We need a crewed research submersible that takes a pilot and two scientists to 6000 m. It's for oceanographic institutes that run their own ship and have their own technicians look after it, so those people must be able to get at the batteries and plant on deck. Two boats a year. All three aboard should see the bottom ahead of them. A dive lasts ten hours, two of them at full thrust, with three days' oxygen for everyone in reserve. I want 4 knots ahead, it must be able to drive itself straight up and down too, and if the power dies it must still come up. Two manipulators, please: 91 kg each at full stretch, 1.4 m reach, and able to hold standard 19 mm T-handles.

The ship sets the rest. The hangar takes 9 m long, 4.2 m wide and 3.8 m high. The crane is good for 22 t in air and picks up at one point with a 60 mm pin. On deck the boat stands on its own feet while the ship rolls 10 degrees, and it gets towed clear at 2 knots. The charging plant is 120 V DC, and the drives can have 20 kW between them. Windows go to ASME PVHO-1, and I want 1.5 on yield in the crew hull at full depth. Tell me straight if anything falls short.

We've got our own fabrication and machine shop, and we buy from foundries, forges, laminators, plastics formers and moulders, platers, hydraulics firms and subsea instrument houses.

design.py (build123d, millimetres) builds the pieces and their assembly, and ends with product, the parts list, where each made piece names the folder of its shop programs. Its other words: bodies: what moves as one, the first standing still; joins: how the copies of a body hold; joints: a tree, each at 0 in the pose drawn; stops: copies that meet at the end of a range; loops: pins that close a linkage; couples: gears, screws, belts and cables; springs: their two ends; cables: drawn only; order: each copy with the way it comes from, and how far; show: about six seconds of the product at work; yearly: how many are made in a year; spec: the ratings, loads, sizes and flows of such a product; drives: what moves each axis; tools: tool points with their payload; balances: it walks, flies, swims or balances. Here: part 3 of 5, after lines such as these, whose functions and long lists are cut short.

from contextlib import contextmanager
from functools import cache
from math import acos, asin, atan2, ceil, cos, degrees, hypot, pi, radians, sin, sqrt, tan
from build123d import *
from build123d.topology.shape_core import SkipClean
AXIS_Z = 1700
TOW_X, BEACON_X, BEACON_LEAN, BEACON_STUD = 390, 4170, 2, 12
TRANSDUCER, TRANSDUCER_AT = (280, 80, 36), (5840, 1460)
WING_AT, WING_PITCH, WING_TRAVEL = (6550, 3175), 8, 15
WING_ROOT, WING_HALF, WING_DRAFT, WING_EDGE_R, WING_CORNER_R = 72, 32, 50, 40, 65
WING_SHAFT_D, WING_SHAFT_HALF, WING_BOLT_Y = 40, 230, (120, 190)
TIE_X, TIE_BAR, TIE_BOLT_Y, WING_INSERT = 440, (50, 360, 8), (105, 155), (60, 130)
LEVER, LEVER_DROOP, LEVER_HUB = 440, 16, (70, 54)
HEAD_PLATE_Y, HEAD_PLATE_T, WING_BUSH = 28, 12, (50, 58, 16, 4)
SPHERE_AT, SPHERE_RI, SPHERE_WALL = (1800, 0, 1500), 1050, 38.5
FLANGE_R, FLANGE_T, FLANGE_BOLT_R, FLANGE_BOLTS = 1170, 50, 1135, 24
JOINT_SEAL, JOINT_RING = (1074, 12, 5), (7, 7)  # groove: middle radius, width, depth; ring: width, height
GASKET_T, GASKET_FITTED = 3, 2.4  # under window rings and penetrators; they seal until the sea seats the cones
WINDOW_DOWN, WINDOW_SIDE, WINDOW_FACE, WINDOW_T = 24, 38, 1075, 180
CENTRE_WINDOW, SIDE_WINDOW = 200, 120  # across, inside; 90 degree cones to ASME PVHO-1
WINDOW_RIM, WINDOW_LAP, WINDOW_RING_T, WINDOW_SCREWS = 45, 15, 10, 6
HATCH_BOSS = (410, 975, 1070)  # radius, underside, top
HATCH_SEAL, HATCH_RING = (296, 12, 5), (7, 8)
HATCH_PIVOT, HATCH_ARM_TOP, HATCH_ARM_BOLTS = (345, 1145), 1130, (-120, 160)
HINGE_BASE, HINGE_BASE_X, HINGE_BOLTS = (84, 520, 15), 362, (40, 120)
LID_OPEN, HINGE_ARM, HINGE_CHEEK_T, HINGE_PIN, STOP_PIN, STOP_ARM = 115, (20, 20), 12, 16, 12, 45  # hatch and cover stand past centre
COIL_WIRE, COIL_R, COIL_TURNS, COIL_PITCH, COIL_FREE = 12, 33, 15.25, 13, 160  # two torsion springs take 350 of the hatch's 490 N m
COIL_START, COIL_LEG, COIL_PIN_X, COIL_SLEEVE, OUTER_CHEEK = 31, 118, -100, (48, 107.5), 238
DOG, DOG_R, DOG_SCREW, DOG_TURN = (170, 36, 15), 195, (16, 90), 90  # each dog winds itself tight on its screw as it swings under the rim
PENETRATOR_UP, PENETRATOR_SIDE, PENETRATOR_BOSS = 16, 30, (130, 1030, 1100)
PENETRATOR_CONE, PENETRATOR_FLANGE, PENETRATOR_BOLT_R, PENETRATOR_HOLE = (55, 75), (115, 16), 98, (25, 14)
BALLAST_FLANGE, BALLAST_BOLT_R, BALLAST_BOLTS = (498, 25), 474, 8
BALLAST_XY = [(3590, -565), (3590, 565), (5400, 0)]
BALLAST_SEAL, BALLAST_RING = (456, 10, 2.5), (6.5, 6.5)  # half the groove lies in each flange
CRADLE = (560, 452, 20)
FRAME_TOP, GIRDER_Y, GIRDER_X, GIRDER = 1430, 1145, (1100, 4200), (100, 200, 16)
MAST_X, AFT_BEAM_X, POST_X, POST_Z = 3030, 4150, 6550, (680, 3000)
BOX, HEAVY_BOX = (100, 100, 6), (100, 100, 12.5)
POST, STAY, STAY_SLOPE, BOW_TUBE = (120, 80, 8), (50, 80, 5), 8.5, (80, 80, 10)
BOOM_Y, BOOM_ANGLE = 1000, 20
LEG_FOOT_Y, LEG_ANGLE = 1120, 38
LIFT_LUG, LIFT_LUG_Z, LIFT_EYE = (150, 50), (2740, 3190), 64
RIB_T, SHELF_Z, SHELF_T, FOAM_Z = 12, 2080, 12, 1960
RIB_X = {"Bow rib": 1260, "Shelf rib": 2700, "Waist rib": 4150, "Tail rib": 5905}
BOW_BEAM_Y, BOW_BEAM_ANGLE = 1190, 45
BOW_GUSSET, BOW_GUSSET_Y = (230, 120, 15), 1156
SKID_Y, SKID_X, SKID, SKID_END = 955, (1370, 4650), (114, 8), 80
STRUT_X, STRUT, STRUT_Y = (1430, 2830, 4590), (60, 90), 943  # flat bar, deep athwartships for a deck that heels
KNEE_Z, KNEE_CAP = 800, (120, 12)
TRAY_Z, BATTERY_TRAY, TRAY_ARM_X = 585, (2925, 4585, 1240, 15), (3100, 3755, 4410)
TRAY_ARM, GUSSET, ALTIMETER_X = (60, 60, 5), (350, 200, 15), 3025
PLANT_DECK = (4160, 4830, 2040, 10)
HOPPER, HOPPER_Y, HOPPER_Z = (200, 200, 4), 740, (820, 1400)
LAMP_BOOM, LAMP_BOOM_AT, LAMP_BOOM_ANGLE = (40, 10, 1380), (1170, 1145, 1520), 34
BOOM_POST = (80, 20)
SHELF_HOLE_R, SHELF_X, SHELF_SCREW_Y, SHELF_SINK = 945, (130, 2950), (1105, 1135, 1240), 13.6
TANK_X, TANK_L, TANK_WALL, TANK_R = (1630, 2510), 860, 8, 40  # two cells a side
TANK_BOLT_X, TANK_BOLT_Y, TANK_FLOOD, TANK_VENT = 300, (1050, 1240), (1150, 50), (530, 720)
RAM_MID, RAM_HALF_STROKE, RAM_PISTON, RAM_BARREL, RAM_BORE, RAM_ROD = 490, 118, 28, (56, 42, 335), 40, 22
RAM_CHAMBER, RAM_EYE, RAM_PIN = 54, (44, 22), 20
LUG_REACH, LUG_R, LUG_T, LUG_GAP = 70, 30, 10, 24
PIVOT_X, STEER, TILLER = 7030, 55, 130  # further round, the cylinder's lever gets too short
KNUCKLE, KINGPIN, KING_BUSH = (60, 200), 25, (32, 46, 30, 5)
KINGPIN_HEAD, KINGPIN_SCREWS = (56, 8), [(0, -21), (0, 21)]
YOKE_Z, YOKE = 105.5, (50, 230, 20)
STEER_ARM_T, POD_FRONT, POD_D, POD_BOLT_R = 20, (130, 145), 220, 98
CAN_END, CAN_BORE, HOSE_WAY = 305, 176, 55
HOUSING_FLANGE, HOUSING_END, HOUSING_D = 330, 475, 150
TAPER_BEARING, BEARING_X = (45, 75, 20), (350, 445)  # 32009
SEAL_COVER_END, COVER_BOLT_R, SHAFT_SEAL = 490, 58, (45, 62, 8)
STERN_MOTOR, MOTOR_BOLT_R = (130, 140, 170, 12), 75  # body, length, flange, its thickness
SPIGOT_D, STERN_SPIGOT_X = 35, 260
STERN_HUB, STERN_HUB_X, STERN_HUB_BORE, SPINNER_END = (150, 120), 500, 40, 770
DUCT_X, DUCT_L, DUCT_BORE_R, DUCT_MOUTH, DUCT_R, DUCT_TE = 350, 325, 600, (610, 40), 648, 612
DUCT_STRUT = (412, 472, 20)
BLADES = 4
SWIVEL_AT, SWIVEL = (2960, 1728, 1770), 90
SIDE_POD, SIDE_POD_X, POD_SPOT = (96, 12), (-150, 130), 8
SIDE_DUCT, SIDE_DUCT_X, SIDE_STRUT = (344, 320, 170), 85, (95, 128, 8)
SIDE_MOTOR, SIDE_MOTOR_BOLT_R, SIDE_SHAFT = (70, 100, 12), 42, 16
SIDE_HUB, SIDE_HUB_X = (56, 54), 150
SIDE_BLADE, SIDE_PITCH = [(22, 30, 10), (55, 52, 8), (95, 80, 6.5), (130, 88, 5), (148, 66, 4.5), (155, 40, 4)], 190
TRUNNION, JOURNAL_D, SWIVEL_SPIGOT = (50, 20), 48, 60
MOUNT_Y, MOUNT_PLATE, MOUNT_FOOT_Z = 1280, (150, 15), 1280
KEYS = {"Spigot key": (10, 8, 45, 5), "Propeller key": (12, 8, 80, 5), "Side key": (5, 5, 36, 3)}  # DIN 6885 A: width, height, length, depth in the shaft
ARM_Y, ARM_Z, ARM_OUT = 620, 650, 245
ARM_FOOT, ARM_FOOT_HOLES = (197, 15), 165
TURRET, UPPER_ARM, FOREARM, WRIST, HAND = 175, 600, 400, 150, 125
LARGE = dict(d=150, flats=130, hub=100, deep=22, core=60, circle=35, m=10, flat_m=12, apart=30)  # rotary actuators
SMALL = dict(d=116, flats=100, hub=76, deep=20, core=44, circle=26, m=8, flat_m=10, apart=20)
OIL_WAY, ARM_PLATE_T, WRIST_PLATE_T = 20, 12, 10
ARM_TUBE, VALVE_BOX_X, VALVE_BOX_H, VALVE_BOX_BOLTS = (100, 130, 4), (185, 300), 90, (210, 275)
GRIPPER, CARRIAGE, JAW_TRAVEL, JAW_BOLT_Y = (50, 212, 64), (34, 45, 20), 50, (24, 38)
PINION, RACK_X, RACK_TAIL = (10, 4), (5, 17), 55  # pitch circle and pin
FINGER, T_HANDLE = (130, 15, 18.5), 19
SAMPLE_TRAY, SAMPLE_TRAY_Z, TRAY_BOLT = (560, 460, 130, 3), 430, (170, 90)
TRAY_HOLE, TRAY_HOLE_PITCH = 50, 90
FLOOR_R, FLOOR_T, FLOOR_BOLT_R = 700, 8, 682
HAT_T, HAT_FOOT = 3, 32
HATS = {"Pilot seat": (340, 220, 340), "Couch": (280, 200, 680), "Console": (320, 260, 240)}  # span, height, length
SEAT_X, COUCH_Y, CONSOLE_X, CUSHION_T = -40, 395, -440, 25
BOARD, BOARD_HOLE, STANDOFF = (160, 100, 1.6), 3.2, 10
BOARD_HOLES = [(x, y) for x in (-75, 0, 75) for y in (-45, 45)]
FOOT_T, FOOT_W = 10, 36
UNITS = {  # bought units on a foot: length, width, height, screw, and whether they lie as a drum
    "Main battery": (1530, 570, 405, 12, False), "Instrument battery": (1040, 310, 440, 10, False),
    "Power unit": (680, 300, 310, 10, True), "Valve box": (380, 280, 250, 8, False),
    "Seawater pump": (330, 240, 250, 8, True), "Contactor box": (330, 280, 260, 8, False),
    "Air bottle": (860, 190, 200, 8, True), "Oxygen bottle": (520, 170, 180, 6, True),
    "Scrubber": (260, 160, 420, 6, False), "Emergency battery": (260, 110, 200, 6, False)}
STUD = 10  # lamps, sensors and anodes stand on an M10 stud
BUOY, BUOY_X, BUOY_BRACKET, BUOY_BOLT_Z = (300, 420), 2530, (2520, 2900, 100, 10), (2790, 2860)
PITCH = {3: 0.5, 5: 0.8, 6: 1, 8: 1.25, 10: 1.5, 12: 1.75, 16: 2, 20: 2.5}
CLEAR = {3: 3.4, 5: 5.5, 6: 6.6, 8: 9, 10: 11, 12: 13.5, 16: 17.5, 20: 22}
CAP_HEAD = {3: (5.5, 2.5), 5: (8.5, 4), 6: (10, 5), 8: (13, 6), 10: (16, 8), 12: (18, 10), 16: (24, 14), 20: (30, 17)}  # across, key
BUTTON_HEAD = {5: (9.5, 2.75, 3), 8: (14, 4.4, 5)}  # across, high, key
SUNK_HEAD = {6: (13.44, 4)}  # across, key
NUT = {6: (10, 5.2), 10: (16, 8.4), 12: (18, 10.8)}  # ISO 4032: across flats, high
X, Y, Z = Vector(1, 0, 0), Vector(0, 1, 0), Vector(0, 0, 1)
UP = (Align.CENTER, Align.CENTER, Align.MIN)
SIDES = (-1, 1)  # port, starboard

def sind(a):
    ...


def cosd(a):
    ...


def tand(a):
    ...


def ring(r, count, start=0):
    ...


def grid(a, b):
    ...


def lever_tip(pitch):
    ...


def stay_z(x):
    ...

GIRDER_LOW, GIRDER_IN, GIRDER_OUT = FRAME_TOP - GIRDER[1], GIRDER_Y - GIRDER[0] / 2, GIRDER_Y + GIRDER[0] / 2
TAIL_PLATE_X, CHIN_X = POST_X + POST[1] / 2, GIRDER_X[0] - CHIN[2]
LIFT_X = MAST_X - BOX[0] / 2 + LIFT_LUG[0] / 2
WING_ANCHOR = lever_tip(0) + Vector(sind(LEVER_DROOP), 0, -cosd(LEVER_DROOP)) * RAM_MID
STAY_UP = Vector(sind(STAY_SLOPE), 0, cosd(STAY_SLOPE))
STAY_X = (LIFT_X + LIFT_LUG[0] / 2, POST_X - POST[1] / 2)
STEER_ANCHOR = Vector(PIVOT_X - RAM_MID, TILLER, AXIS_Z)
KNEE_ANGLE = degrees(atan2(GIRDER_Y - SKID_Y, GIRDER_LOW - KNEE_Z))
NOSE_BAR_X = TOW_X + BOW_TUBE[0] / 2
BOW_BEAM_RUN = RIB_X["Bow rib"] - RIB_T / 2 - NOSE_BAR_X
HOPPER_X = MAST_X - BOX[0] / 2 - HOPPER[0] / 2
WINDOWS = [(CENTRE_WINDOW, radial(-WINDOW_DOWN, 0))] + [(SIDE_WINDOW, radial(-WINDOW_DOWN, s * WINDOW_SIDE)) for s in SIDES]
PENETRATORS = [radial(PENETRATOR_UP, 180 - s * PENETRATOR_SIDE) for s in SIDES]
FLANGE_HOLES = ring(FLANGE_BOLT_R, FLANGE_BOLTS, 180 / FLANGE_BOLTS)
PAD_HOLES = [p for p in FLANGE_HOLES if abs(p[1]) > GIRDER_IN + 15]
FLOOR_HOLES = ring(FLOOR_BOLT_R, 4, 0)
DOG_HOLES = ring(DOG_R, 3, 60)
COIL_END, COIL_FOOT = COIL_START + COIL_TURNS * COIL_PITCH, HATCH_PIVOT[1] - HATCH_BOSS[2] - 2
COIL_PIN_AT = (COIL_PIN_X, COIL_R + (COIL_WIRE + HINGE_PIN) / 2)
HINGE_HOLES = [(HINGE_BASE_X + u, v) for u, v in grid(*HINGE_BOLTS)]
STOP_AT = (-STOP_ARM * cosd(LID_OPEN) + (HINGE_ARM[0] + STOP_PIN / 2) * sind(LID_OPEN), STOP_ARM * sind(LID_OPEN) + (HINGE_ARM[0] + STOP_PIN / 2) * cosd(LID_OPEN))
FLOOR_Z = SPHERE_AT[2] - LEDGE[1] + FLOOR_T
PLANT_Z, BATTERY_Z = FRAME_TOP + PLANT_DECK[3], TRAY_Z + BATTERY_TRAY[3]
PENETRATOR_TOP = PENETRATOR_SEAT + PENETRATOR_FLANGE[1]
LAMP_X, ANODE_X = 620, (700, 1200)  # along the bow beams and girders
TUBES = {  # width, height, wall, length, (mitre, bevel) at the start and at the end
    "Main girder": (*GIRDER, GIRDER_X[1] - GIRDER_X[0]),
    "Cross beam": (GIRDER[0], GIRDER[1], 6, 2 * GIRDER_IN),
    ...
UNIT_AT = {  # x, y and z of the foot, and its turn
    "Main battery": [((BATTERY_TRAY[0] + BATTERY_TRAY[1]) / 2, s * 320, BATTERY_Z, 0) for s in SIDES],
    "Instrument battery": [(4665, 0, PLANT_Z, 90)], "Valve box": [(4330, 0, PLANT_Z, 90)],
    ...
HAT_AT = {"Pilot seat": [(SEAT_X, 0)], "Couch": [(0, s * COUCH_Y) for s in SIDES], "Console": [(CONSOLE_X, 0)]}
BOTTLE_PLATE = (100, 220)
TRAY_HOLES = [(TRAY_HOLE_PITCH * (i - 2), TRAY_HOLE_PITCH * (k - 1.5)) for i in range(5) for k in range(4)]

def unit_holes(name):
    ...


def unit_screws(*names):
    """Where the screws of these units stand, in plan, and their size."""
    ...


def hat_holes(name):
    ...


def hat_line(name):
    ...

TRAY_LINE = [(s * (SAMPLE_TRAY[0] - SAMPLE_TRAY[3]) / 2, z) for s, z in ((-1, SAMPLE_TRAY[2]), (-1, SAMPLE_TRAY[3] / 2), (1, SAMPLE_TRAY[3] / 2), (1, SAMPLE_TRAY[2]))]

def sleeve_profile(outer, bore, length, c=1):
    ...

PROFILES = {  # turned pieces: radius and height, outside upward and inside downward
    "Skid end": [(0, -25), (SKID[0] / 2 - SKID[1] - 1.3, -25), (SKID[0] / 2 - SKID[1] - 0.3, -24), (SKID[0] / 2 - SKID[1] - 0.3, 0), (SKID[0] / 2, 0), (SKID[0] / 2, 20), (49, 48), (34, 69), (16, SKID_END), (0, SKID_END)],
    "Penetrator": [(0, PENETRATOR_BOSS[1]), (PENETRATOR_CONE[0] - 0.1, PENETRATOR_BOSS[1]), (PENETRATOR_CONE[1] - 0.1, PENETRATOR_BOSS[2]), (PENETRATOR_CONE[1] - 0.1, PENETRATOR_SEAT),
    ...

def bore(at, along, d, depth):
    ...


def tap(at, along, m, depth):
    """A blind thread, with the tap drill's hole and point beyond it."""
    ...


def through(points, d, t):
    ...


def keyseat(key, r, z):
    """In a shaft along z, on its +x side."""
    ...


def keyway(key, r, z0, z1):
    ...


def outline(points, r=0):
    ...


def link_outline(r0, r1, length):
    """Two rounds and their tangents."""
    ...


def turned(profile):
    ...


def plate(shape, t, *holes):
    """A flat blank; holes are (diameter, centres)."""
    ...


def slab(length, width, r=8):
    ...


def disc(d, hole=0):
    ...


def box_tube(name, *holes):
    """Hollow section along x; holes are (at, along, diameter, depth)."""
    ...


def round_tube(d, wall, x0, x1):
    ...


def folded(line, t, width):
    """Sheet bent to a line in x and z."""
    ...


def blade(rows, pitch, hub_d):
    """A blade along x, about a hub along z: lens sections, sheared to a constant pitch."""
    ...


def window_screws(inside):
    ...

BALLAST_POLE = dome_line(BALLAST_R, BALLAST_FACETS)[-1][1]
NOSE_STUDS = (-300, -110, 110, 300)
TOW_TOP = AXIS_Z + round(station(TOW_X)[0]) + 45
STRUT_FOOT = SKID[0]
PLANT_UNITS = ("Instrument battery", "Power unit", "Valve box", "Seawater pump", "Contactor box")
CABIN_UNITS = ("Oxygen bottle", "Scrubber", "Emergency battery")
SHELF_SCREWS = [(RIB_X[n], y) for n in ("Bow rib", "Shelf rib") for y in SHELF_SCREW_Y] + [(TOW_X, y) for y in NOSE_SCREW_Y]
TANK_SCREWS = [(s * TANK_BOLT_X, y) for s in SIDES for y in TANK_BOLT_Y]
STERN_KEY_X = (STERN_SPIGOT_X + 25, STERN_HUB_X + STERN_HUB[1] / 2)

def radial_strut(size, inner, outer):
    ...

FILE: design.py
@cache
def make_side_pod():
    with BuildPart() as part:
        add(round_tube(*SIDE_POD, *SIDE_POD_X))
        bore((0, 0, SIDE_POD[0] / 2), -Z, TRUNNION[0], POD_SPOT)
        bore((0, 0, SIDE_POD[0] / 2), -Z, TRUNNION[1], SIDE_POD[0] / 2)
        for p in ring(SIDE_MOTOR_BOLT_R, 4, 45):
            tap((SIDE_POD_X[1], *p), -X, 6, 15)
    return part.part


@cache
def make_pod_nose():
    return turned(PROFILES["Pod nose"])


SIDE_STRUT_X = (SIDE_STRUT[0] + SIDE_STRUT[1]) / 2
SIDE_STRUTS = (60, 180, 300)  # degrees from the trunnion


@cache
def make_side_strut():
    with BuildPart() as part:
        add(plate(radial_strut(SIDE_STRUT, SIDE_POD[0] / 2, SIDE_DUCT[1] / 2), SIDE_STRUT[2]))
        tap((sqrt(SIDE_DUCT[1] ** 2 - SIDE_STRUT[2] ** 2) / 2, SIDE_STRUT_X, SIDE_STRUT[2] / 2), -X, 5, 11)
    return part.part


@cache
def make_side_duct():
    with BuildPart() as part:
        add(turned(PROFILES["Side duct"]))
        for a in SIDE_STRUTS:
            out = Vector(cosd(a), sind(a), 0)
            bore(out * SIDE_DUCT[0] / 2 + Z * (SIDE_STRUT_X - SIDE_DUCT_X), -out, CLEAR[5], 20)
    return part.part


@cache
def make_side_motor():
    d, length, t = SIDE_MOTOR
    with BuildPart() as part:
        add(turned([(0, -length), (d / 2, -length), (d / 2, 0), (SIDE_POD[0] / 2, 0), (SIDE_POD[0] / 2, t), (12.1, t), (12.1, -19.9), (22.1, -19.9), (22.1, -70.1), (0, -70.1)]))
        through(ring(SIDE_MOTOR_BOLT_R, 4, 45), CLEAR[6], t)
    return part.part


SIDE_SEAT = SIDE_HUB_X - SIDE_POD_X[1]
SIDE_SHAFT_TAP = [((0, 0, SIDE_SEAT + SIDE_HUB[1] - 1), -Z, 8, 20)]


@cache
def make_side_motor_shaft():
    end = SIDE_SHAFT_TAP[0][0][2]
    with BuildPart() as part:
        add(turned([(0, -70), (22, -70), (22, -20), (12, -20), (12, SIDE_SEAT), (SIDE_SHAFT / 2 - 0.01, SIDE_SEAT), (SIDE_SHAFT / 2 - 0.01, end), (0, end)]))
        keyseat("Side key", SIDE_SHAFT / 2, SIDE_SEAT + SIDE_HUB[1] / 2)
        bore(*SIDE_SHAFT_TAP[0])
    return part.part


@cache
def make_side_hub():
    with BuildPart() as part:
        add(turned(PROFILES["Side hub"]))
        keyway("Side key", SIDE_SHAFT / 2, 0, SIDE_HUB[1])
    return part.part


@cache
def make_side_blade():
    return blade(SIDE_BLADE, SIDE_PITCH, SIDE_HUB[0])


@cache
def make_side_spinner():
    return turned(PROFILES["Side spinner"])


@cache
def make_wing_bush():
    return turned(PROFILES["Wing bush"])


# ================================================================ arms
def flat_taps(size):
    return [((s * size["flats"] / 2, 0, t * size["apart"]), -s * X, size["flat_m"], size["deep"]) for s in SIDES for t in SIDES]


def hub_holes(size, x=0):
    return [(x + u, v) for u, v in ring(size["circle"], 4, 45)]


def hub_taps(size):
    return [((*p, s * size["flats"] / 2), -s * Z, size["m"], size["deep"] - 2) for s in SIDES for p in hub_holes(size)]


@cache
def make_actuator_case(large):
    size = LARGE if large else SMALL
    half, step = size["flats"] / 2 - 3, size["flats"] / 2 - size["deep"] - 0.1
    half_profile = [(size["core"] / 2 + 0.05, step), (size["hub"] / 2 + 0.05, step), (size["hub"] / 2 + 0.05, half), (size["d"] / 2 - 4, half), (size["d"] / 2, half - 4)]
    with BuildPart() as part:
        add(turned(half_profile + [(r, -z) for r, z in half_profile[::-1]]))
        Box(size["flats"], size["d"], size["flats"], mode=Mode.INTERSECT)
        for hole in flat_taps(size):
            bore(*hole)
    return part.part


@cache
def make_actuator_shaft(large):
    size = LARGE if large else SMALL
    half = size["flats"] / 2
    half_profile = [(OIL_WAY / 2, half), (size["hub"] / 2, half), (size["hub"] / 2, half - size["deep"]), (size["core"] / 2, half - size["deep"])]
    with BuildPart() as part:
        add(turned(half_profile + [(r, -z) for r, z in half_profile[::-1]]))
        for hole in hub_taps(size):
            bore(*hole)
    return part.part


def on_hub(size, x=0):
    return (CLEAR[size["m"]], hub_holes(size, x)), (OIL_WAY, [(x, 0)])


def on_flat(size, x=0):
    return (CLEAR[size["flat_m"]], [(x, s * size["apart"]) for s in SIDES])


def tongue(back, length, r):
    """Square at the back, round about x = length."""
    with BuildSketch() as shape:
        add(outline([(-back, -r), (length, -r), (length, r), (-back, r)]))
        with Locations((length, 0)):
            Circle(r)
    return shape.sketch


@cache
def make_arm_foot():
    return plate(slab(ARM_FOOT[0], ARM_FOOT[0]), ARM_FOOT[1], (CLEAR[12], grid(ARM_FOOT_HOLES, ARM_FOOT_HOLES)), (60, [(0, 0)]))


@cache
def make_arm_fork():
    return plate(tongue(ARM_OUT, 0, 62), 15, *on_hub(LARGE))


@cache
def make_turret_cheek():
    return plate(tongue(40, TURRET, 60), ARM_PLATE_T, on_flat(LARGE), *on_hub(LARGE, TURRET))


@cache
def make_upper_arm_plate():
    return plate(Pos(UPPER_ARM / 2, 0) * slab(UPPER_ARM + 80, 112, 20), ARM_PLATE_T, on_flat(LARGE), on_flat(LARGE, UPPER_ARM))


@cache
def make_upper_arm_tube():
    return box_tube("Upper arm tube")


@cache
def make_forearm_cheek():
    return plate(link_outline(60, 46, FOREARM), ARM_PLATE_T, *on_hub(LARGE), *on_hub(SMALL, FOREARM), (CLEAR[8], [(x, 0) for x in VALVE_BOX_BOLTS]))


@cache
def make_wrist_spacer():
    return plate(disc(SMALL["hub"]), (LARGE["flats"] - SMALL["flats"]) / 2, *on_hub(SMALL))


@cache
def make_wrist_plate():
    return plate(tongue(30, WRIST, 45), WRIST_PLATE_T, on_flat(SMALL), *on_hub(SMALL, WRIST))


@cache
def make_hand_cheek():
    shape = Pos(HAND / 2 + 5, 0) * slab(HAND + 70, 84, 12)
    return plate(shape, WRIST_PLATE_T, on_flat(SMALL), (CLEAR[SMALL["flat_m"]], [(HAND + s * SMALL["apart"], 0) for s in SIDES]))


VALVE_BOX_TAPS = [((x, s * LARGE["flats"] / 2, 0), -s * Y, 8, 16) for x in VALVE_BOX_BOLTS for s in SIDES]


@cache
def make_arm_valve_box():
    with BuildPart() as part:
        with BuildSketch(Plane.XZ):
            with Locations((sum(VALVE_BOX_X) / 2, 0)):
                RectangleRounded(VALVE_BOX_X[1] - VALVE_BOX_X[0], VALVE_BOX_H, 8)
        extrude(amount=LARGE["flats"] / 2, both=True)
        for hole in VALVE_BOX_TAPS:
            bore(*hole)
    return part.part


GUIDE_X = GRIPPER[0] + 2 - CARRIAGE[0] + 10
CARRIAGE_TAPS = [((GRIPPER[0] + 2, y, 0), -X, 6, 14) for y in JAW_BOLT_Y]


@cache
def make_gripper_body():
    length, width, height = GRIPPER
    slot = 2 * (JAW_TRAVEL + CARRIAGE[1])
    with BuildPart() as part:
        extrude(Plane.YZ * slab(width, height, 12), length)
        with Locations((RACK_X[0] - 0.1, 0, 0)):
            Box(length, slot, CARRIAGE[2] + 0.1, align=(Align.MIN, Align.CENTER, Align.CENTER), mode=Mode.SUBTRACT)
        extrude(Plane.YZ * disc(PINION[1]), RACK_X[1])
        extrude(Plane.XZ * Pos(GUIDE_X, 0) * disc(10), slot / 2, both=True)
        for p in hub_holes(SMALL):
            bore((0, *p), X, CLEAR[8], length)
            bore((WRIST_PLATE_T, *p), X, 14, length)
    return part.part


@cache
def make_jaw_carriage():
    with BuildPart() as part:
        with Locations((GRIPPER[0] + 2, CARRIAGE[1], 0)):
            Box(CARRIAGE[0], CARRIAGE[1] - 0.5, CARRIAGE[2], align=(Align.MAX, Align.MAX, Align.CENTER))
        rack = [(RACK_X[0], -RACK_TAIL), (RACK_X[1], -RACK_TAIL), (RACK_X[1], 1), (GUIDE_X, 1), (GUIDE_X, CARRIAGE[1]), (RACK_X[0], CARRIAGE[1])]
        extrude(Plane.XY.offset(CARRIAGE[2] / 2) * outline(rack), (PINION[0] - CARRIAGE[2]) / 2 + 0.1)
        bore((GUIDE_X, 0, 0), Y, 10.1, CARRIAGE[1])
        for hole in CARRIAGE_TAPS:
            bore(*hole)
    return part.part


@cache
def make_gripper_pinion():
    return round_tube(PINION[0], (PINION[0] - PINION[1] - 0.1) / 2, *RACK_X)


@cache
def make_jaw():
    length, foot, root = FINGER
    with BuildPart() as part:
        with BuildSketch():
            add(outline([(0, 0), (length, 0), (length, 8), (length - 30, root), (foot, root), (foot, CARRIAGE[1]), (0, CARRIAGE[1])]))
            with Locations((length - 45, -4)):
                Circle(T_HANDLE / 2, mode=Mode.SUBTRACT)  # takes a 19 mm T-handle, ISO 13628-8
        extrude(amount=CARRIAGE[2])
        for y in JAW_BOLT_Y:
            bore((0, y, CARRIAGE[2] / 2), X, CLEAR[6], foot)
    return part.part


@cache
def make_sample_tray():
    length, width, _, t = SAMPLE_TRAY
    with BuildPart() as part:
        add(folded(TRAY_LINE, t, width))
        through(TRAY_HOLES, TRAY_HOLE, t)
        for s in SIDES:
            bore((length / 2, s * TRAY_BOLT[0], TRAY_BOLT[1]), -X, CLEAR[10], t)
    return part.part


@cache
def make_tray_side():
    return plate(slab(SAMPLE_TRAY[0], SAMPLE_TRAY[2], 6), SAMPLE_TRAY[3], (TRAY_HOLE, [(TRAY_HOLE_PITCH * k, 0) for k in range(-2, 3)]))


# ================================================================ cabin
def hat_screws():
    return [(x + v, y + u) for name in HATS for x, y in HAT_AT[name] for u, v in hat_holes(name)]


BOARD_SCREWS = [(CONSOLE_X + v, u) for u, v in BOARD_HOLES]
CONSOLE_WAY, CONSOLE_WAY_D = (0, -70), 30
CONSOLE_STUDS = {"Stop button": (-110, 60), "Joystick": (0, 50), "Master arm": (95, 20)}


@cache
def make_cabin_floor():
    return plate(disc(2 * FLOOR_R), FLOOR_T, (CLEAR[8], FLOOR_HOLES), (6, hat_screws()), (3, BOARD_SCREWS), (6, [(x - SPHERE_AT[0], y) for x, y, _ in unit_screws(*CABIN_UNITS)]))


def hat(name, *holes):
    with BuildPart() as part:
        add(folded(hat_line(name), HAT_T, HATS[name][2]))
        for p in hat_holes(name):
            bore((*p, HAT_T - HATS[name][1]), Z, CLEAR[6], HAT_T)
        for d, points in holes:
            through(points, d, HAT_T)
    return part.part


@cache
def make_pilot_seat():
    return hat("Pilot seat")


@cache
def make_couch():
    return hat("Couch")


@cache
def make_console():
    return hat("Console", (CLEAR[6], list(CONSOLE_STUDS.values())), (CONSOLE_WAY_D, [CONSOLE_WAY]))


@cache
def make_seat_cushion():
    return plate(slab(HATS["Pilot seat"][0] - 20, HATS["Pilot seat"][2] - 20, 40), CUSHION_T)


@cache
def make_couch_cushion():
    return plate(slab(HATS["Couch"][0] - 20, HATS["Couch"][2] - 20, 40), CUSHION_T)


@cache
def make_valve_driver_board():
    return plate(slab(*BOARD[:2], 3), BOARD[2], (BOARD_HOLE, BOARD_HOLES))

# ================================================================ other bought parts
@cache
def make_unit(name):
    length, width, height, m, drum = UNITS[name]
    with BuildPart() as part:
        extrude(slab(length + 2 * FOOT_W, width), FOOT_T)
        if drum:
            r = width / 2
            line = [(0, -length / 2), (r - 25, -length / 2), (r, 25 - length / 2), (r, -20), (r - 12, -20), (r - 12, 20), (r, 20), (r, length / 2 - 25), (r - 25, length / 2), (0, length / 2)]
            add(Pos(0, 0, height - r) * Rot(0, 90, 0) * turned(line))
            with Locations(*[(s * length / 4, 0, 0) for s in SIDES]):
                Box(40, r * 1.4, height - r, align=UP)
        else:
            extrude(slab(length - 12, width - 12, 14), height - 24)
            extrude(Plane.XY.offset(height - 24) * slab(length, width, 20), 24)  # lid
        through(unit_holes(name), CLEAR[m], FOOT_T)
    return part.part


STUDDED = {  # stud and its length; the upright body as radius and height; a barrel lying across it as diameter and length
    "Lamp": (STUD, 10, [(14, 0), (14, 40)], (110, 150)), "Camera": (STUD, 10, [(14, 0), (14, 40)], (95, 240)),
    "Sonar": (STUD, 10, [(45, 0), (45, 150), (60, 160), (60, 230), (40, 250)], None), "Altimeter": (STUD, 16, [(35, 0), (35, 120), (48, 150)], None),
    "Anode": (STUD, 15, [(40, 0), (36, 40), (24, 50)], None), "Beacon": (BEACON_STUD, 22, [(14, 0), (14, 60), (26, 70), (26, 170), (8, 220)], None),
    "Rescue buoy": (STUD, 10, [(50, 0), (110, 20), (110, 110), (BUOY[0] / 2, 130), (BUOY[0] / 2, BUOY[1] - 60), (90, BUOY[1])], None),
    "Vent valve": (20, 10, [(18, 0), (18, 30), (32, 30), (32, 110)], None), "Ballast union": (20, 18, [(24, 0), (24, 34)], None), "Ballast plug": (20, 18, [(16, 0), (16, 8)], None),
    "Stop button": (6, 10, [(30, 0), (30, 36), (11, 36), (11, 46), (20, 46), (20, 56), (14, 60)], None),
    "Joystick": (6, 10, [(40, 0), (40, 40), (22, 55), (8, 75), (14, 90), (16, 150), (8, 160)], None),
    "Master arm": (6, 10, [(45, 0), (45, 30), (14, 40), (14, 130)], (26, 150))}


@cache
def make_studded(name):
    m, length, line, barrel = STUDDED[name]
    with BuildPart() as part:
        add(turned([(0, -length), (m / 2, -length), (m / 2, 0), *line, (0, line[-1][1])]))
        if barrel:
            r, half = barrel[0] / 2, barrel[1] / 2
            add(Pos(0, 0, line[-1][1] + 0.85 * r - 8) * Rot(0, 90, 0) * turned([(0, -half), (r * 0.6, -half), (r * 0.85, r / 4 - half), (r * 0.85, half - r / 2), (r, half - r / 2), (r, half), (r * 0.8, half), (r * 0.8, half - 5), (0, half - 5)]))
    return part.part


@cache
def make_shot_magnet():
    with BuildPart() as part:
        add(turned([(12, 0), (68, 0), (68, FOOT_T), (45, FOOT_T), (45, 70), (12, 70)]))
        through(ring(55, 2), CLEAR[8], FOOT_T)
    return part.part


@cache
def make_nickel_shot():
    return plate(slab(HOPPER[0] - 2 * HOPPER[2], HOPPER[1] - 2 * HOPPER[2], 4), TUBES["Shot hopper"][3] - 40)


@cache
def make_transducer():
    return plate(slab(*TRANSDUCER[:2], 20), TRANSDUCER[2])


@cache
def make_cap_screw(m, length):
    across, key = CAP_HEAD[m]
    with BuildPart() as part:
        add(turned([(0, -length), (m / 2, -length), (m / 2, 0), (across / 2, 0), (across / 2, m), (0, m)]))
        with BuildSketch(Plane.XY.offset(m)):
            RegularPolygon(key / 2, 6, major_radius=False)
        extrude(amount=-0.55 * m, mode=Mode.SUBTRACT)
    return part.part


@cache
def make_button_screw(m, length):
    across, high, key = BUTTON_HEAD[m]
    with BuildPart() as part:
        add(turned([(0, -length), (m / 2, -length), (m / 2, 0), (across / 2, 0), (across / 2, 0.15 * high), (0.4 * across, 0.62 * high), (0.24 * across, high), (0, high)]))
        with BuildSketch(Plane.XY.offset(high)):
            RegularPolygon(key / 2, 6, major_radius=False)
        extrude(amount=-0.6 * high, mode=Mode.SUBTRACT)
    return part.part


@cache
def make_sunk_screw(m, length):
    across, key = SUNK_HEAD[m]
    with BuildPart() as part:
        add(turned([(0, -length), (m / 2, -length), (m / 2, (m - across) / 2), (across / 2, 0), (0, 0)]))
        with BuildSketch():
            RegularPolygon(key / 2, 6, major_radius=False)
        extrude(amount=-0.4 * m, mode=Mode.SUBTRACT)
    return part.part


@cache
def make_dowel(d, length):
    c = d / 10
    return turned([(0, 0), (d / 2 - c, 0), (d / 2, c), (d / 2, length - c), (d / 2 - c, length), (0, length)])


@cache
def make_nut(m):
    across, high = NUT[m]
    with BuildPart() as part:
        with BuildSketch():
            RegularPolygon(across / 2, 6, major_radius=False)
            Circle(m / 2, mode=Mode.SUBTRACT)
        extrude(amount=high)
    return part.part


@cache
def make_board_spacer():
    return turned(sleeve_profile(6, BOARD_HOLE, STANDOFF, 0.2))


# ================================================================ where every copy stands, in the order of assembly
AT, BODIES, JOINS, JOINTS, STOPS, LOOPS, COUPLES, SPRINGS, DRIVES, TOOLS = {}, {"frame": []}, [], [], [], [], [], [], [], []
STEPS = [[]]
HULL, CREW = Pos(0, 0, AXIS_Z), Pos(SPHERE_AT)
SIDE_NAME = {-1: "port", 1: "starboard"}


def frame(origin, x, z):
    return Plane(origin, x_dir=x, z_dir=z).location


def axis_of(place, local=Z):
    return (place * Pos(local)).position - place.position


def upright(x, y, z):
    """For a plate that is drawn in side view; its thickness runs toward port."""
    return frame((x, y, z), X, -Y)


def step(way):
    if isinstance(way, list):
        return {"path": [list(move) for move in way]}
    return {} if way.length == 0 else {"from": list(way.normalized()), "travel": round(way.length)}


def put(name, place, way=None, body="frame", **joined):
    """One more copy. It comes from way (a vector as long as its travel, or a list of them), or in one step with the copy before."""
    AT.setdefault(name, []).append(place)
    copy = f"{name}-{len(AT[name])}"
    BODIES.setdefault(body, []).append(copy)
    for kind, others in joined.items():
        JOINS.extend([copy, other, kind] for other in ([others] if isinstance(others, str) else others))
    if way is None:
        STEPS[-1][-1]["put"].append(copy)
    else:
        STEPS[-1].append({"put": [copy], **step(way)})
    return copy


FIRST = Vector()


@contextmanager
def built_aside(name, way):
    STEPS.append([])
    yield
    steps = STEPS.pop()
    STEPS[-1] += [{"group": name, "steps": steps}, {"put": ["@" + name], **step(way)}]


def screws(size, place, points, z=0, body="frame", kind="Cap screw", before=()):
    """A pattern in the plane z of a frame, heads toward +z; before is the way to a cramped place."""
    way = axis_of(place) * (size[1] + 10)
    for k, (u, v) in enumerate(points):
        put(f"{kind} M{size[0]}x{size[1]}", place * Pos(u, v, z), None if k else [way, *before] if before else way, body)


def pin(d, length, place, body="frame", **joined):
    """Centred on a frame's origin, along its z. Its press fit is backed by retaining compound"""
    return put(f"Pin {d}x{length}", place * Pos(0, 0, -length / 2), axis_of(place) * (length + 30), body, **joined)


def key(name, shaft, place, r, z, body):
    return put(name, place * frame((r - KEYS[name][3], 0, z), Z, X), axis_of(place, X) * 30, body, press=shaft)


def joint(name, on, moves, place, span=None, kind="hinge", local=Z, **words):
    JOINTS.append({"name": name, "type": kind, "on": on, "moves": moves, "at": list(place.position), "axis": list(axis_of(place, local)), **({"range": list(span)} if span else {}), **words})


def drive(name, by, rated, peak, speed):
    DRIVES.append({"joint": name, "by": list(by), "rated": rated, "peak": peak, "speed": speed, "brake": "propeller" not in name})  # the brake is a pair of lock valves


FLIP = Rot(180, 0, 0)


# ---------------------------------------------------------------- frame
def build_frame():
    mid = FRAME_TOP - GIRDER[1] / 2
    girder = {-1: put("Main girder", Pos(GIRDER_X[0], -GIRDER_Y, mid), FIRST)}
    mast_beam, aft_beam = (put("Cross beam", frame((x, -GIRDER_IN, mid), Y, Z), Z * 400, weld=girder[-1]) for x in (MAST_X, AFT_BEAM_X))
    girder[1] = put("Main girder", Pos(GIRDER_X[0], GIRDER_Y, mid), Y * 400, weld=[mast_beam, aft_beam])
    boom = {s: put("Tail boom", frame((GIRDER_X[1], s * BOOM_Y, FRAME_TOP - BOX[1] / 2), (cosd(BOOM_ANGLE), -s * sind(BOOM_ANGLE), 0), -s * Z), Z * 400, weld=aft_beam) for s in SIDES}
    strut_beam = put("Strut beam", frame((STRUT_X[2], -TUBES["Strut beam"][3] / 2, FRAME_TOP - 1.5 * BOX[1]), Y, Z), Z * -400, weld=boom.values())
    tail = put("Tail plate", frame((TAIL_PLATE_X, 0, AXIS_Z), Y, X), X * 400, weld=boom.values())
    post = put("Fin post", frame((POST_X, 0, POST_Z[0]), Z, -X), Z * 2400, weld=tail)
    for x, y in BALLAST_XY:
        put("Cradle ring", Pos(x, y, FRAME_TOP), Z * 400, weld=[mast_beam, aft_beam, girder[round(y / abs(y))]] if y else boom.values())
    legs = [put("Mast leg", frame((MAST_X, s * LEG_FOOT_Y, FRAME_TOP), (0, -s * sind(LEG_ANGLE), cosd(LEG_ANGLE)), s * X), Z * 2000, weld=[girder[s], mast_beam]) for s in SIDES]
    lug = put("Lifting lug", upright(LIFT_X, LIFT_LUG[1] / 2, LIFT_LUG_Z[1]), Z * 600, weld=legs)
    stay = put("Backstay", frame((STAY_X[0], 0, stay_z(STAY_X[0])), (cosd(STAY_SLOPE), 0, -sind(STAY_SLOPE)), STAY_UP), Z * 1000, weld=[lug, post])
    cap = put("Post cap", Pos(POST_X, 0, POST_Z[1]), Z * 300, weld=post)
    for s in SIDES:
        put("Head plate", frame((WING_AT[0], s * HEAD_PLATE_Y, WING_AT[1]), -s * X, s * Y), Z * 400, weld=cap)
    for offset in (LUG_GAP / 2, -LUG_GAP / 2 - LUG_T):
        put("Cylinder lug", frame(WING_ANCHOR + Y * offset, STAY_UP.cross(Y), Y), Z * 900, weld=stay)
    for offset in (LUG_GAP / 2, -LUG_GAP / 2 - LUG_T):
        put("Cylinder lug", Pos(STEER_ANCHOR + Z * offset), Y * 700, weld=post)
    for z in (YOKE_Z, -YOKE_Z - YOKE[2]):
        put("Yoke plate", Pos(PIVOT_X, 0, AXIS_Z + z), X * 600, weld=tail)
    hangers = [put("Hanger", frame((x, 0, BATTERY_Z), Z, -X), Z * -700, weld=beam) for x, beam in ((MAST_X, mast_beam), (AFT_BEAM_X, aft_beam))]
    for x, beam, hanger in zip((MAST_X, AFT_BEAM_X), (mast_beam, aft_beam), hangers):
        for s in SIDES:
            put("Hanger gusset", frame((x - s * GUSSET[2] / 2, s * TUBES["Hanger"][0] / 2, GIRDER_LOW), s * Y, s * X), Y * s * 400, weld=[beam, hanger])
    tray = put("Battery tray", Pos(sum(BATTERY_TRAY[:2]) / 2, 0, TRAY_Z), Z * -400, weld=hangers)
    keel = put("Keel", Pos(BATTERY_TRAY[0], 0, TRAY_Z - BOX[1] / 2), Z * -400, weld=tray)
    put("Plant deck", Pos(sum(PLANT_DECK[:2]) / 2, 0, FRAME_TOP), Z * 400, weld=[aft_beam, *boom.values()])
    chin = put("Chin plate", frame((CHIN_X, 0, AXIS_Z), Y, X), X * -400, weld=girder.values())
    bow_beams = []
    for s in SIDES:
        for x in TRAY_ARM_X:
            put("Tray arm", frame((x, s * BOX[0] / 2, TRAY_Z - TUBES["Tray arm"][1] / 2), s * Y, Z), Z * -400, weld=[keel, tray])
        struts = [put("Aft skid strut", frame((STRUT_X[2], s * STRUT_Y, STRUT_FOOT), X, -Y), Z * -1200, weld=strut_beam)]
        for x in STRUT_X[:2]:
            knee = put("Knee", frame((x, s * GIRDER_Y, GIRDER_LOW), (0, -s * sind(KNEE_ANGLE), -cosd(KNEE_ANGLE)), -s * X), Z * -1200, weld=girder[s])
            knee_cap = put("Knee cap", Pos(x, s * SKID_Y, KNEE_Z - KNEE_CAP[1]), Z * -800, weld=knee)
            struts.append(put("Skid strut", frame((x, s * STRUT_Y, STRUT_FOOT), X, -Y), Z * -800, weld=knee_cap))
            if x == STRUT_X[0]:
                put("Chin brace", frame((GIRDER_X[0], 0, KNEE_Z - KNEE_CAP[1] * (s > 0)), X, s * Z), Z * -800, weld=[chin, knee_cap])
        skid = put("Skid", Pos(SKID_X[0], s * SKID_Y, SKID[0] / 2), Z * -200, weld=struts)
        for x, out in zip(SKID_X, (-X, X)):
            put("Skid end", frame((x, s * SKID_Y, SKID[0] / 2), Z, out), out * 200, weld=skid)
        hopper = put("Shot hopper", frame((HOPPER_X, s * HOPPER_Y, HOPPER_Z[0]), Z, X), Z * 700, weld=mast_beam)
        put("Hopper floor", Pos(HOPPER_X, s * HOPPER_Y, HOPPER_Z[0] - RIB_T), Z * -900, weld=hopper)
        put("Sphere pad", Pos(SPHERE_AT[0], s * GIRDER_Y, FRAME_TOP) * Rot(0, 0, 90 - 90 * s), Z * 300, weld=girder[s])
        for u, _ in unit_holes("Air bottle"):
            put("Bottle plate", Pos(BALLAST_XY[0][0] + u, s * (GIRDER_IN + BOTTLE_PLATE[1] / 2), FRAME_TOP) * Rot(0, 0, 90 - 90 * s), Z * 300, weld=girder[s])
        ribs = [put(name, frame((x - s * RIB_T / 2, 0, AXIS_Z), s * Y, s * X), Z * 800, weld=boom[s] if x > GIRDER_X[1] else girder[s]) for name, x in RIB_X.items()]
        put("Bow gusset", upright(RIB_X["Bow rib"] + RIB_T / 2, s * BOW_GUSSET_Y + BOW_GUSSET[2] * (s > 0), FRAME_TOP), Z * 800, weld=[girder[s], ribs[0]])
        stub = put("Thruster stub", frame((SWIVEL_AT[0], s * GIRDER_OUT, MOUNT_FOOT_Z + BOX[1] / 2), s * Y, Z), Y * s * 400, weld=girder[s])
        put("Thruster mount", frame((SWIVEL_AT[0], s * MOUNT_Y, SWIVEL_AT[2]), -s * X, s * Y), Y * s * 400, weld=stub)
        put(f"{SIDE_NAME[s].title()} seam rail", HULL, Y * s * 1000, weld=ribs)
        heading = Vector(cosd(BOW_BEAM_ANGLE), s * sind(BOW_BEAM_ANGLE), 0)
        bow_beams.append(put("Bow beam", frame((NOSE_BAR_X, s * (BOW_BEAM_Y - BOW_BEAM_RUN * tand(BOW_BEAM_ANGLE)), SHELF_Z - BOW_TUBE[1] / 2), heading, s * Z), Z * 400, weld=ribs[0]))
        heading = Vector(-cosd(LAMP_BOOM_ANGLE), -s * sind(LAMP_BOOM_ANGLE), 0)
        x, y, z = LAMP_BOOM_AT
        boom_post = put("Boom post", frame(Vector(x, s * y, (FRAME_TOP + z + 40) / 2) - heading * BOOM_POST[1], Z.cross(heading), heading), Z * 300, weld=girder[s])
        put("Lamp boom", frame((x, s * y, z), heading, Z), heading * 400, weld=boom_post)
    nose_bar = put("Nose bar", frame((TOW_X, -TUBES["Nose bar"][3] / 2, SHELF_Z - BOW_TUBE[1] / 2), Y, Z), X * -600, weld=bow_beams)
    put("Towing eye", upright(TOW_X, 10, TOW_TOP), Z * 800, weld=nose_bar)


# ---------------------------------------------------------------- batteries, plant and ballast
def unit(name, k, way):
    x, y, z, turn = UNIT_AT[name][k]
    place = Pos(x, y, z) * Rot(0, 0, turn)
    put(name, place, way)
    m = UNITS[name][3]
    screws((m, 16 if m == 6 else 25 if name in ("Air bottle", "Main battery") else 20), place, unit_holes(name), FOOT_T)


def stud(name, at, out, x=None, body="frame"):
    return put(name, frame(at, x or Plane(at, z_dir=out).x_dir, out), out * 30, body)


def build_plant():
    for k, s in enumerate(SIDES):
        unit("Main battery", k, Y * s * 1400)
        floor = frame((HOPPER_X, s * HOPPER_Y, HOPPER_Z[0] - RIB_T), X, -Z)
        put("Shot magnet", floor, Z * -200)
        screws((8, 20), floor, ring(55, 2), FOOT_T)
        put("Nickel shot", Pos(HOPPER_X, s * HOPPER_Y, HOPPER_Z[0]), Z * 700, rests=f"Hopper floor-{k + 1}")
        for x in ANODE_X:
            stud("Anode", (GIRDER_X[0] + x, s * GIRDER_Y, GIRDER_LOW), -Z)
    stud("Altimeter", (ALTIMETER_X, 0, TRAY_Z - BOX[1]), -Z)
    put(f"Nut M{STUD}", Pos(ALTIMETER_X, 0, TRAY_Z - BOX[1] + BOX[2]), [Z * 15, X * -150])
    for name in PLANT_UNITS:
        for k in range(len(UNIT_AT[name])):
            unit(name, k, Z * 500)
    for x, y in BALLAST_XY:
        centre = Pos(x, y, FRAME_TOP + CRADLE[2] + BALLAST_FLANGE[1])
        way = Z * 600 if y else [Z * 480, Y * 560, Z * 1000]
        with built_aside(f"ballast bowl at {x}, {y}", way):
            put("Ballast hemisphere", centre * FLIP, FIRST)
            put("Ballast plug", centre * FLIP * Pos(0, 0, BALLAST_POLE), Z * -30)
            put("Ballast seal", centre * Pos(0, 0, -BALLAST_SEAL[2]), Z * 50)
        put("Ballast hemisphere", centre, way)
        screws((12, 65), centre, ring(BALLAST_BOLT_R, BALLAST_BOLTS, 180 / BALLAST_BOLTS), BALLAST_FLANGE[1])
        stud("Ballast union", centre.position + Z * BALLAST_POLE, Z)
    for k in range(2):
        unit("Air bottle", k, Z * 600)


# ---------------------------------------------------------------- crew sphere
def hinge(pivot, cheek_name, base, kind):
    """Two cheeks and the stop pin; the arm and its pin follow."""
    cheeks = [put(cheek_name, pivot * Pos(0, 0, z), Z * 150, **{kind: base}) for z in (HINGE_ARM[1] / 2 + 0.5, -HINGE_ARM[1] / 2 - 0.5 - HINGE_CHEEK_T)]
    return cheeks, pin(STOP_PIN, 45, pivot * Pos(*STOP_AT), press=cheeks)


def build_cabin():
    floor = Pos(SPHERE_AT[0], 0, FLOOR_Z)
    put("Cabin floor", floor * Pos(0, 0, -FLOOR_T), Z * 900)
    screws((8, 20), floor, FLOOR_HOLES)
    for name in CABIN_UNITS:
        for k in range(len(UNIT_AT[name])):
            unit(name, k, Z * 900)
    for k, (u, v) in enumerate(BOARD_SCREWS):
        put("Board spacer", floor * Pos(u, v), None if k else Z * 100)
    put("Valve driver board", floor * Pos(CONSOLE_X, 0, STANDOFF) * Rot(0, 0, 90), Z * 100)
    screws((3, 16), floor, BOARD_SCREWS, STANDOFF + BOARD[2])
    for name, (_, height, _) in HATS.items():
        for x, y in HAT_AT[name]:
            top = floor * Pos(x, y, height) * Rot(0, 0, 90)
            with built_aside(f"{name} at {y}", Z * 900):
                sheet = put(name, top * Pos(0, 0, -HAT_T), FIRST)
                if name == "Console":
                    for control, p in CONSOLE_STUDS.items():
                        put(control, top * Pos(p) * Rot(0, 0, -90), Z * 30)
                        put("Nut M6", top * Pos(*p, -HAT_T) * FLIP, Z * -(height + 20))
                else:
                    put("Couch cushion" if name == "Couch" else "Seat cushion", top, Z * 100, glue=sheet)
            screws((6, 10), top, hat_holes(name), HAT_T - height)


DOGS = [f"hatch dog {k + 1}" for k in range(len(DOG_HOLES))]


def build_hatch():
    pivot = CREW * upright(HATCH_PIVOT[0], 0, HATCH_PIVOT[1])
    put("Hatch seal", CREW * Pos(0, 0, HATCH_BOSS[2] - HATCH_SEAL[2]), Z * 100)
    with built_aside("hatch hinge", Z * 200):
        base = put("Hinge base", CREW * Pos(HINGE_BASE_X, 0, HATCH_BOSS[2]), FIRST)
        cheeks, stop = hinge(pivot, "Hinge cheek", base, "weld")
        cheeks += [put("Hinge cheek", pivot * Pos(0, 0, z), Z * 150, weld=base) for z in (OUTER_CHEEK, -OUTER_CHEEK - HINGE_CHEEK_T)]
    screws((10, 30), CREW, HINGE_HOLES, HATCH_BOSS[2] + HINGE_BASE[2])
    put("Hatch", CREW, Z * 300, "hatch")
    for s in SIDES:
        with built_aside(f"{SIDE_NAME[s]} hatch spring", Z * 200):
            spring = put(f"{SIDE_NAME[s].title()} hatch spring", pivot, FIRST)
            for u in SIDES:
                put("Spring sleeve", pivot * Pos(0, 0, -s * (COIL_START + COIL_END) / 2 - COIL_SLEEVE[1] * (u > 0)), Y * u * 200)
        tips = (COIL_R, -COIL_FOOT, -s * COIL_END), (-COIL_LEG, COIL_R, -s * COIL_START)
        SPRINGS.append({"copy": spring, **{end: [body, list((pivot * Pos(p)).position)] for end, body, p in zip(("from", "to"), ("frame", "hatch"), tips)}})
    arm = put("Hatch arm", pivot * Pos(0, 0, -HINGE_ARM[1] / 2), Vector(-100, 0, 200), "hatch")
    screws((12, 60), CREW, [(x, 0) for x in HATCH_ARM_BOLTS], HATCH_ARM_TOP, "hatch")
    put("Hinge shaft", pivot * Rot(0, 90, 0), Y * -400, weld=cheeks[2:])
    pin(HINGE_PIN, 80, pivot * Pos(*COIL_PIN_AT), "hatch", press=arm)
    for name, (u, v) in zip(DOGS, DOG_HOLES):
        under = CREW * frame((u, v, HATCH_BOSS[1]), (u, v, 0), -Z)
        dog = put("Hatch dog", under, Z * -100, name)
        screw = put("Cap screw M{}x{}".format(*DOG_SCREW), under * Pos(0, 0, DOG[2] + PITCH[DOG_SCREW[0]] * DOG_TURN / 360), Z * -100, "hatch", glue="Hatch-1")  # the glue is high-strength threadlocker
        joint(name, "hatch", name, under, (0, DOG_TURN), "screw", pitch=PITCH[DOG_SCREW[0]])
        STOPS.extend({"joint": name, "at": at, "between": [dog, other]} for at, other in ((0, "Upper hemisphere-1"), (DOG_TURN, screw)))
    joint("hatch", "frame", "hatch", pivot, (0, LID_OPEN), local=-Z, after={"cover latch": 90, "deck cover": LID_OPEN, **dict.fromkeys(DOGS, DOG_TURN)}, holds_by="hand")
    STOPS.extend([{"joint": "hatch", "at": 0, "between": ["Hatch-1", "Upper hemisphere-1"]}, {"joint": "hatch", "at": LID_OPEN, "between": [arm, stop]}])


def build_crew_sphere():
    with built_aside("crew sphere", Z * 3000):
        put("Lower hemisphere", CREW, FIRST)
        for size, look in WINDOWS:
            place, which = CREW * look, "Centre" if size == CENTRE_WINDOW else "Side"
            put(f"{which} window", place, axis_of(place) * 300)
            put(f"{which} window gasket", place * Pos(0, 0, WINDOW_FACE), axis_of(place) * 100)
            put(f"{which} window ring", place * Pos(0, 0, WINDOW_FACE + GASKET_FITTED), axis_of(place) * 100)
            screws((10, 25), place, window_screws(size), WINDOW_FACE + GASKET_FITTED + WINDOW_RING_T)
        build_cabin()
        put("Equator seal", CREW * Pos(0, 0, -JOINT_SEAL[2]), Z * 100)
        with built_aside("upper hemisphere", Z * 1200):
            put("Upper hemisphere", CREW, FIRST)
            for look in PENETRATORS:
                put("Penetrator gasket", CREW * look * Pos(0, 0, PENETRATOR_BOSS[2]), axis_of(look) * 50)
                put("Penetrator", CREW * look, axis_of(look) * 200)
                screws((10, 30), CREW * look, ring(PENETRATOR_BOLT_R, 4, 45), PENETRATOR_TOP)
                for k, p in enumerate(ring(PENETRATOR_HOLE[0], 4)):
                    put("Hull gland", CREW * look * Pos(*p, PENETRATOR_TOP), None if k else axis_of(look) * 30)
            build_hatch()
        screws((20, 90), CREW, [p for p in FLANGE_HOLES if p not in PAD_HOLES], FLANGE_T)
    screws((20, 120), CREW, PAD_HOLES, FLANGE_T)


def build_bow():
    for y, name in zip(NOSE_STUDS, ("Lamp", "Camera", "Sonar", "Lamp")):
        stud(name, (TOW_X, y, SHELF_Z - BOW_TUBE[1]), -Z, -X)
    for k, s in enumerate(SIDES):
        stud("Lamp", (AT["Bow beam"][k] * Pos(LAMP_X, 0, 0)).position - Z * BOW_TUBE[1] / 2, -Z, -X)
        stud("Lamp", (AT["Lamp boom"][k] * Pos(LAMP_BOOM[2] - 30, 0, -LAMP_BOOM[0] / 2)).position, -Z, -X)
        put(foam_name(s, "flank"), HULL, Z * 1200, glue=f"Main girder-{k + 1}")
        shelf = Pos(0, 0, SHELF_Z)
        put(f"{SIDE_NAME[s].title()} bow shelf", shelf, Y * s * 1500)
        screws((6, 25), shelf, [(x, s * y) for x, y in SHELF_SCREWS], SHELF_T - (SHELF_SINK - SUNK_HEAD[6][0]) / 2, kind="Sunk screw")
        put(foam_name(s, "crown"), HULL, Z * 1200, glue=f"{SIDE_NAME[s].title()} bow shelf-1")
        for x in TANK_X:
            tank = Pos(x, 0, SHELF_Z + SHELF_T) * Rot(0, 0, 90 - 90 * s)
            with built_aside(f"{SIDE_NAME[s]} tank at {x}", Y * s * 1000):
                cell = put("Main tank", tank, FIRST)
                for k, p in enumerate(TANK_SCREWS):
                    put("Rivet nut", tank * Pos(p), None if k else Z * -30, crimp=cell)
            screws((8, 25), tank * FLIP, [(u, -v) for u, v in TANK_SCREWS], SHELF_T, before=[X * 220 * (x == TANK_X[0]) + Y * s * 10, Y * s * 600])
            put("Vent valve", tank * frame((0, *TANK_VENT), X, -Y), Y * -s * 20)
    bracket = Pos(BUOY_X, 0, BUOY_BRACKET[0])
    put("Buoy bracket", bracket, Z * 800)
    screws((10, 25), frame((MAST_X - BOX[0] / 2 - BUOY_BRACKET[3], 0, 0), Z, -X), [(z, 0) for z in BUOY_BOLT_Z])
    put("Rescue buoy", bracket * Pos(0, 0, BUOY_BRACKET[3]), Z * 500)
    tray = Pos(CHIN_X - SAMPLE_TRAY[0] / 2, 0, SAMPLE_TRAY_Z)
    with built_aside("sample tray", X * -1200):
        floor = put("Sample tray", tray, FIRST)
        for s in SIDES:
            put("Tray side", tray * frame((0, s * SAMPLE_TRAY[1] / 2, SAMPLE_TRAY[2] / 2), X, s * Y), Y * s * 100, weld=floor)
    screws((10, 20), frame((CHIN_X - SAMPLE_TRAY[3], 0, SAMPLE_TRAY_Z + TRAY_BOLT[1]), Y, -X), [(s * TRAY_BOLT[0], 0) for s in SIDES], before=[Z * 80, X * -1200])


# ---------------------------------------------------------------- stern unit, wing and side thrusters
def cylinder(name, anchor, tip, pin_axis, moved, lugs, levers, pin_length):
    """A cylinder between two forks: its barrel swings on the frame, its rod is pinned to what it moves."""
    along = (tip - anchor).normalized()
    foot, head = (frame(p, pin_axis.cross(along), along) for p in (anchor, tip))
    barrel = put("Cylinder barrel", foot, along * 900, f"{name} barrel")
    rod = put("Cylinder rod", head, None, f"{name} rod")
    pin(RAM_PIN, 45, foot * Rot(-90, 0, 0), press=lugs)
    stroke = (tip - anchor).length - RAM_MID
    joint(f"{name} barrel", "frame", f"{name} barrel", foot, (-15, 15), local=Y)
    joint(f"{name} rod", f"{name} barrel", f"{name} rod", head, (-RAM_HALF_STROKE - stroke, RAM_HALF_STROKE - stroke), "slide")
    LOOPS.append({"between": [f"{name} rod", moved], "at": list(tip), "axis": list(pin_axis)})
    return (barrel, rod), lambda: pin(RAM_PIN, pin_length, head * Rot(-90, 0, 0), moved, press=levers)


def build_stern_unit():
    pivot, pod, spin = Pos(PIVOT_X, 0, AXIS_Z), "stern unit", "stern propeller"
    aft = pivot * frame((0, 0, 0), Z, X)
    by, pin_rod = cylinder("steering", STEER_ANCHOR, pivot.position + Y * TILLER, Z, pod, ["Cylinder lug-3", "Cylinder lug-4"], ["Steering arm-1", "Steering arm-2"], 60)
    with built_aside("stern unit", X * 900):
        knuckle = put("Knuckle", pivot * Pos(0, 0, -KNUCKLE[1] / 2), FIRST, pod)
        arms = [put("Steering arm", pivot * Pos(0, 0, z), Z * s * 200, pod, weld=knuckle) for s, z in ((1, LUG_GAP / 2), (-1, -LUG_GAP / 2 - STEER_ARM_T))]
        put("Pod front", aft * Pos(0, 0, POD_FRONT[0]), X * 100, pod, weld=arms)
        for s in SIDES:
            put("King bush", pivot * frame((0, 0, s * (KNUCKLE[1] / 2 + KING_BUSH[3])), X, -s * Z), Z * s * 60, pod, press=knuckle)
        with built_aside("stern drive", X * 300):  # the motor's case drain keeps the bearings in oil at sea pressure; the flanges' liquid gasket is left off
            housing = put("Bearing housing", aft, FIRST, pod)
            struts = [put("Duct strut", aft * Rot(0, 0, a) * upright(0, DUCT_STRUT[2] / 2, 0), X * 300, pod, weld=housing) for a in range(0, 360, 90)]
            put("Stern duct", aft * Pos(0, 0, DUCT_X), X * 400, pod, weld=struts)
            with built_aside("propeller shaft", X * 500):
                shaft = put("Propeller shaft", aft, FIRST, spin)
                for s, x in zip(SIDES, BEARING_X):
                    put("Bearing cone", aft * Pos(0, 0, x), X * s * 250, spin, press=shaft)
                    put("Bearing cup", aft * Pos(0, 0, x), None, pod, press=housing)
                key("Spigot key", shaft, aft, SPIGOT_D / 2, STERN_KEY_X[0], spin)
            with built_aside("seal cover", X * 300):
                put("Shaft seal", aft * Pos(0, 0, HOUSING_END), X * -60, pod, press=put("Seal cover", aft, FIRST, pod))
            screws((8, 30), aft, ring(COVER_BOLT_R, 4, 45), SEAL_COVER_END, pod)
            face = aft * Pos(0, 0, CAN_END)
            motor = put("Stern motor", face, X * -200, pod), put("Stern motor output", face, None, spin, press=shaft)
            screws((8, 25), face * FLIP, ring(MOTOR_BOLT_R, 4), STERN_MOTOR[3], pod)
            put("Motor can", aft * Pos(0, 0, POD_FRONT[1]), X * -300, pod)
            screws((10, 40), aft, ring(POD_BOLT_R, 4, 45), HOUSING_FLANGE, pod)
            key("Propeller key", shaft, aft, STERN_HUB_BORE / 2, STERN_KEY_X[1], spin)
            with built_aside("stern propeller", X * 400):
                hub = put("Stern hub", aft * Pos(0, 0, STERN_HUB_X), FIRST, spin)
                for a in range(45, 360, 360 // BLADES):
                    root = aft * Pos(0, 0, STERN_HUB_X + STERN_HUB[1] / 2) * Rot(0, 0, a)
                    put("Stern blade", root, axis_of(root, X) * 100, spin, weld=hub)
            put("Spinner", aft * Pos(0, 0, STERN_HUB_X + STERN_HUB[1]), X * 200, spin)
            screws((16, 130), aft, [(0, 0)], STERN_HUB_X + STERN_HUB[1] + 100, spin)
        screws((10, 30), aft * FLIP, ring(POD_BOLT_R, 4, 45), -POD_FRONT[0], pod)
    for s in SIDES:
        head = pivot * frame((0, 0, s * (YOKE_Z + YOKE[2] + KINGPIN_HEAD[1])), X, -s * Z)
        put("Kingpin", head, Z * s * 100)
        screws((6, 20), head * FLIP, KINGPIN_SCREWS)
    pin_rod()
    joint("steering", "frame", pod, pivot, (-STEER, STEER))
    joint(spin, pod, spin, aft)
    drive("steering", by, 900, 1100, 12)
    drive(spin, motor, 430, 500, 1560)  # 9 kW at 200 rpm on the bollard, 260 rpm at 5 knots


WING = Pos(WING_AT[0], 0, WING_AT[1]) * Rot(0, -WING_PITCH, 0)


def build_wing_drive():
    across = WING * frame((0, 0, 0), Z, Y)
    for k, s in enumerate(SIDES):
        put("Wing bush", frame((WING_AT[0], s * (HEAD_PLATE_Y + HEAD_PLATE_T + WING_BUSH[3]), WING_AT[1]), X, -s * Y), Y * s * 60, press=f"Head plate-{k + 1}")
    tip = lever_tip(WING_PITCH)
    by, pin_rod = cylinder("wing", WING_ANCHOR, tip, Y, "wing", ["Cylinder lug-1", "Cylinder lug-2"], ["Wing lever-1", "Wing lever-2"], 45)
    with built_aside("wing lever", Z * 300):
        hub = put("Lever hub", across * Pos(0, 0, -LEVER_HUB[1] / 2), FIRST, "wing")
        for s, y in ((1, LUG_GAP / 2), (-1, -LUG_GAP / 2 - LUG_T)):
            put("Wing lever", frame(WING.position + Y * y, tip - WING.position, Y), Y * s * 100, "wing", weld=hub)
    shaft = put("Wing shaft", across, Y * -500, "wing")
    pin(HINGE_PIN, LEVER_HUB[0], WING, "wing", press=[hub, shaft])
    pin_rod()
    joint("wing", "frame", "wing", across, (WING_PITCH - WING_TRAVEL, WING_PITCH + WING_TRAVEL))
    drive("wing", by, 900, 1100, 5)  # its relief valves, at 30 bar, spare the shaft's cross pin

def build_wing_panels():
    for s, place in ((1, WING), (-1, WING * FLIP)):
        with built_aside(f"{SIDE_NAME[s]} wing panel", Y * s * 400):
            up = axis_of(place)
            under = put("Left wing skin", place * FLIP, FIRST, "wing")
            cores = [put(name, place, up * 100, "wing", glue=under) for name in ("Wing spar", "Wing insert")]
            put("Right wing skin", place, up * 100, "wing", glue=[under, *cores])
    for place in (WING, WING * FLIP):
        screws((12, 30), place, [(0, s * y) for s in SIDES for y in WING_BOLT_Y], WING_HALF, "wing")
        put("Wing tie", place * Pos(TIE_X, 0, WING_HALF), axis_of(place) * 60, "wing")
        screws((8, 30), place, [(TIE_X, s * y) for s in SIDES for y in TIE_BOLT_Y], WING_HALF + TIE_BAR[2], "wing")
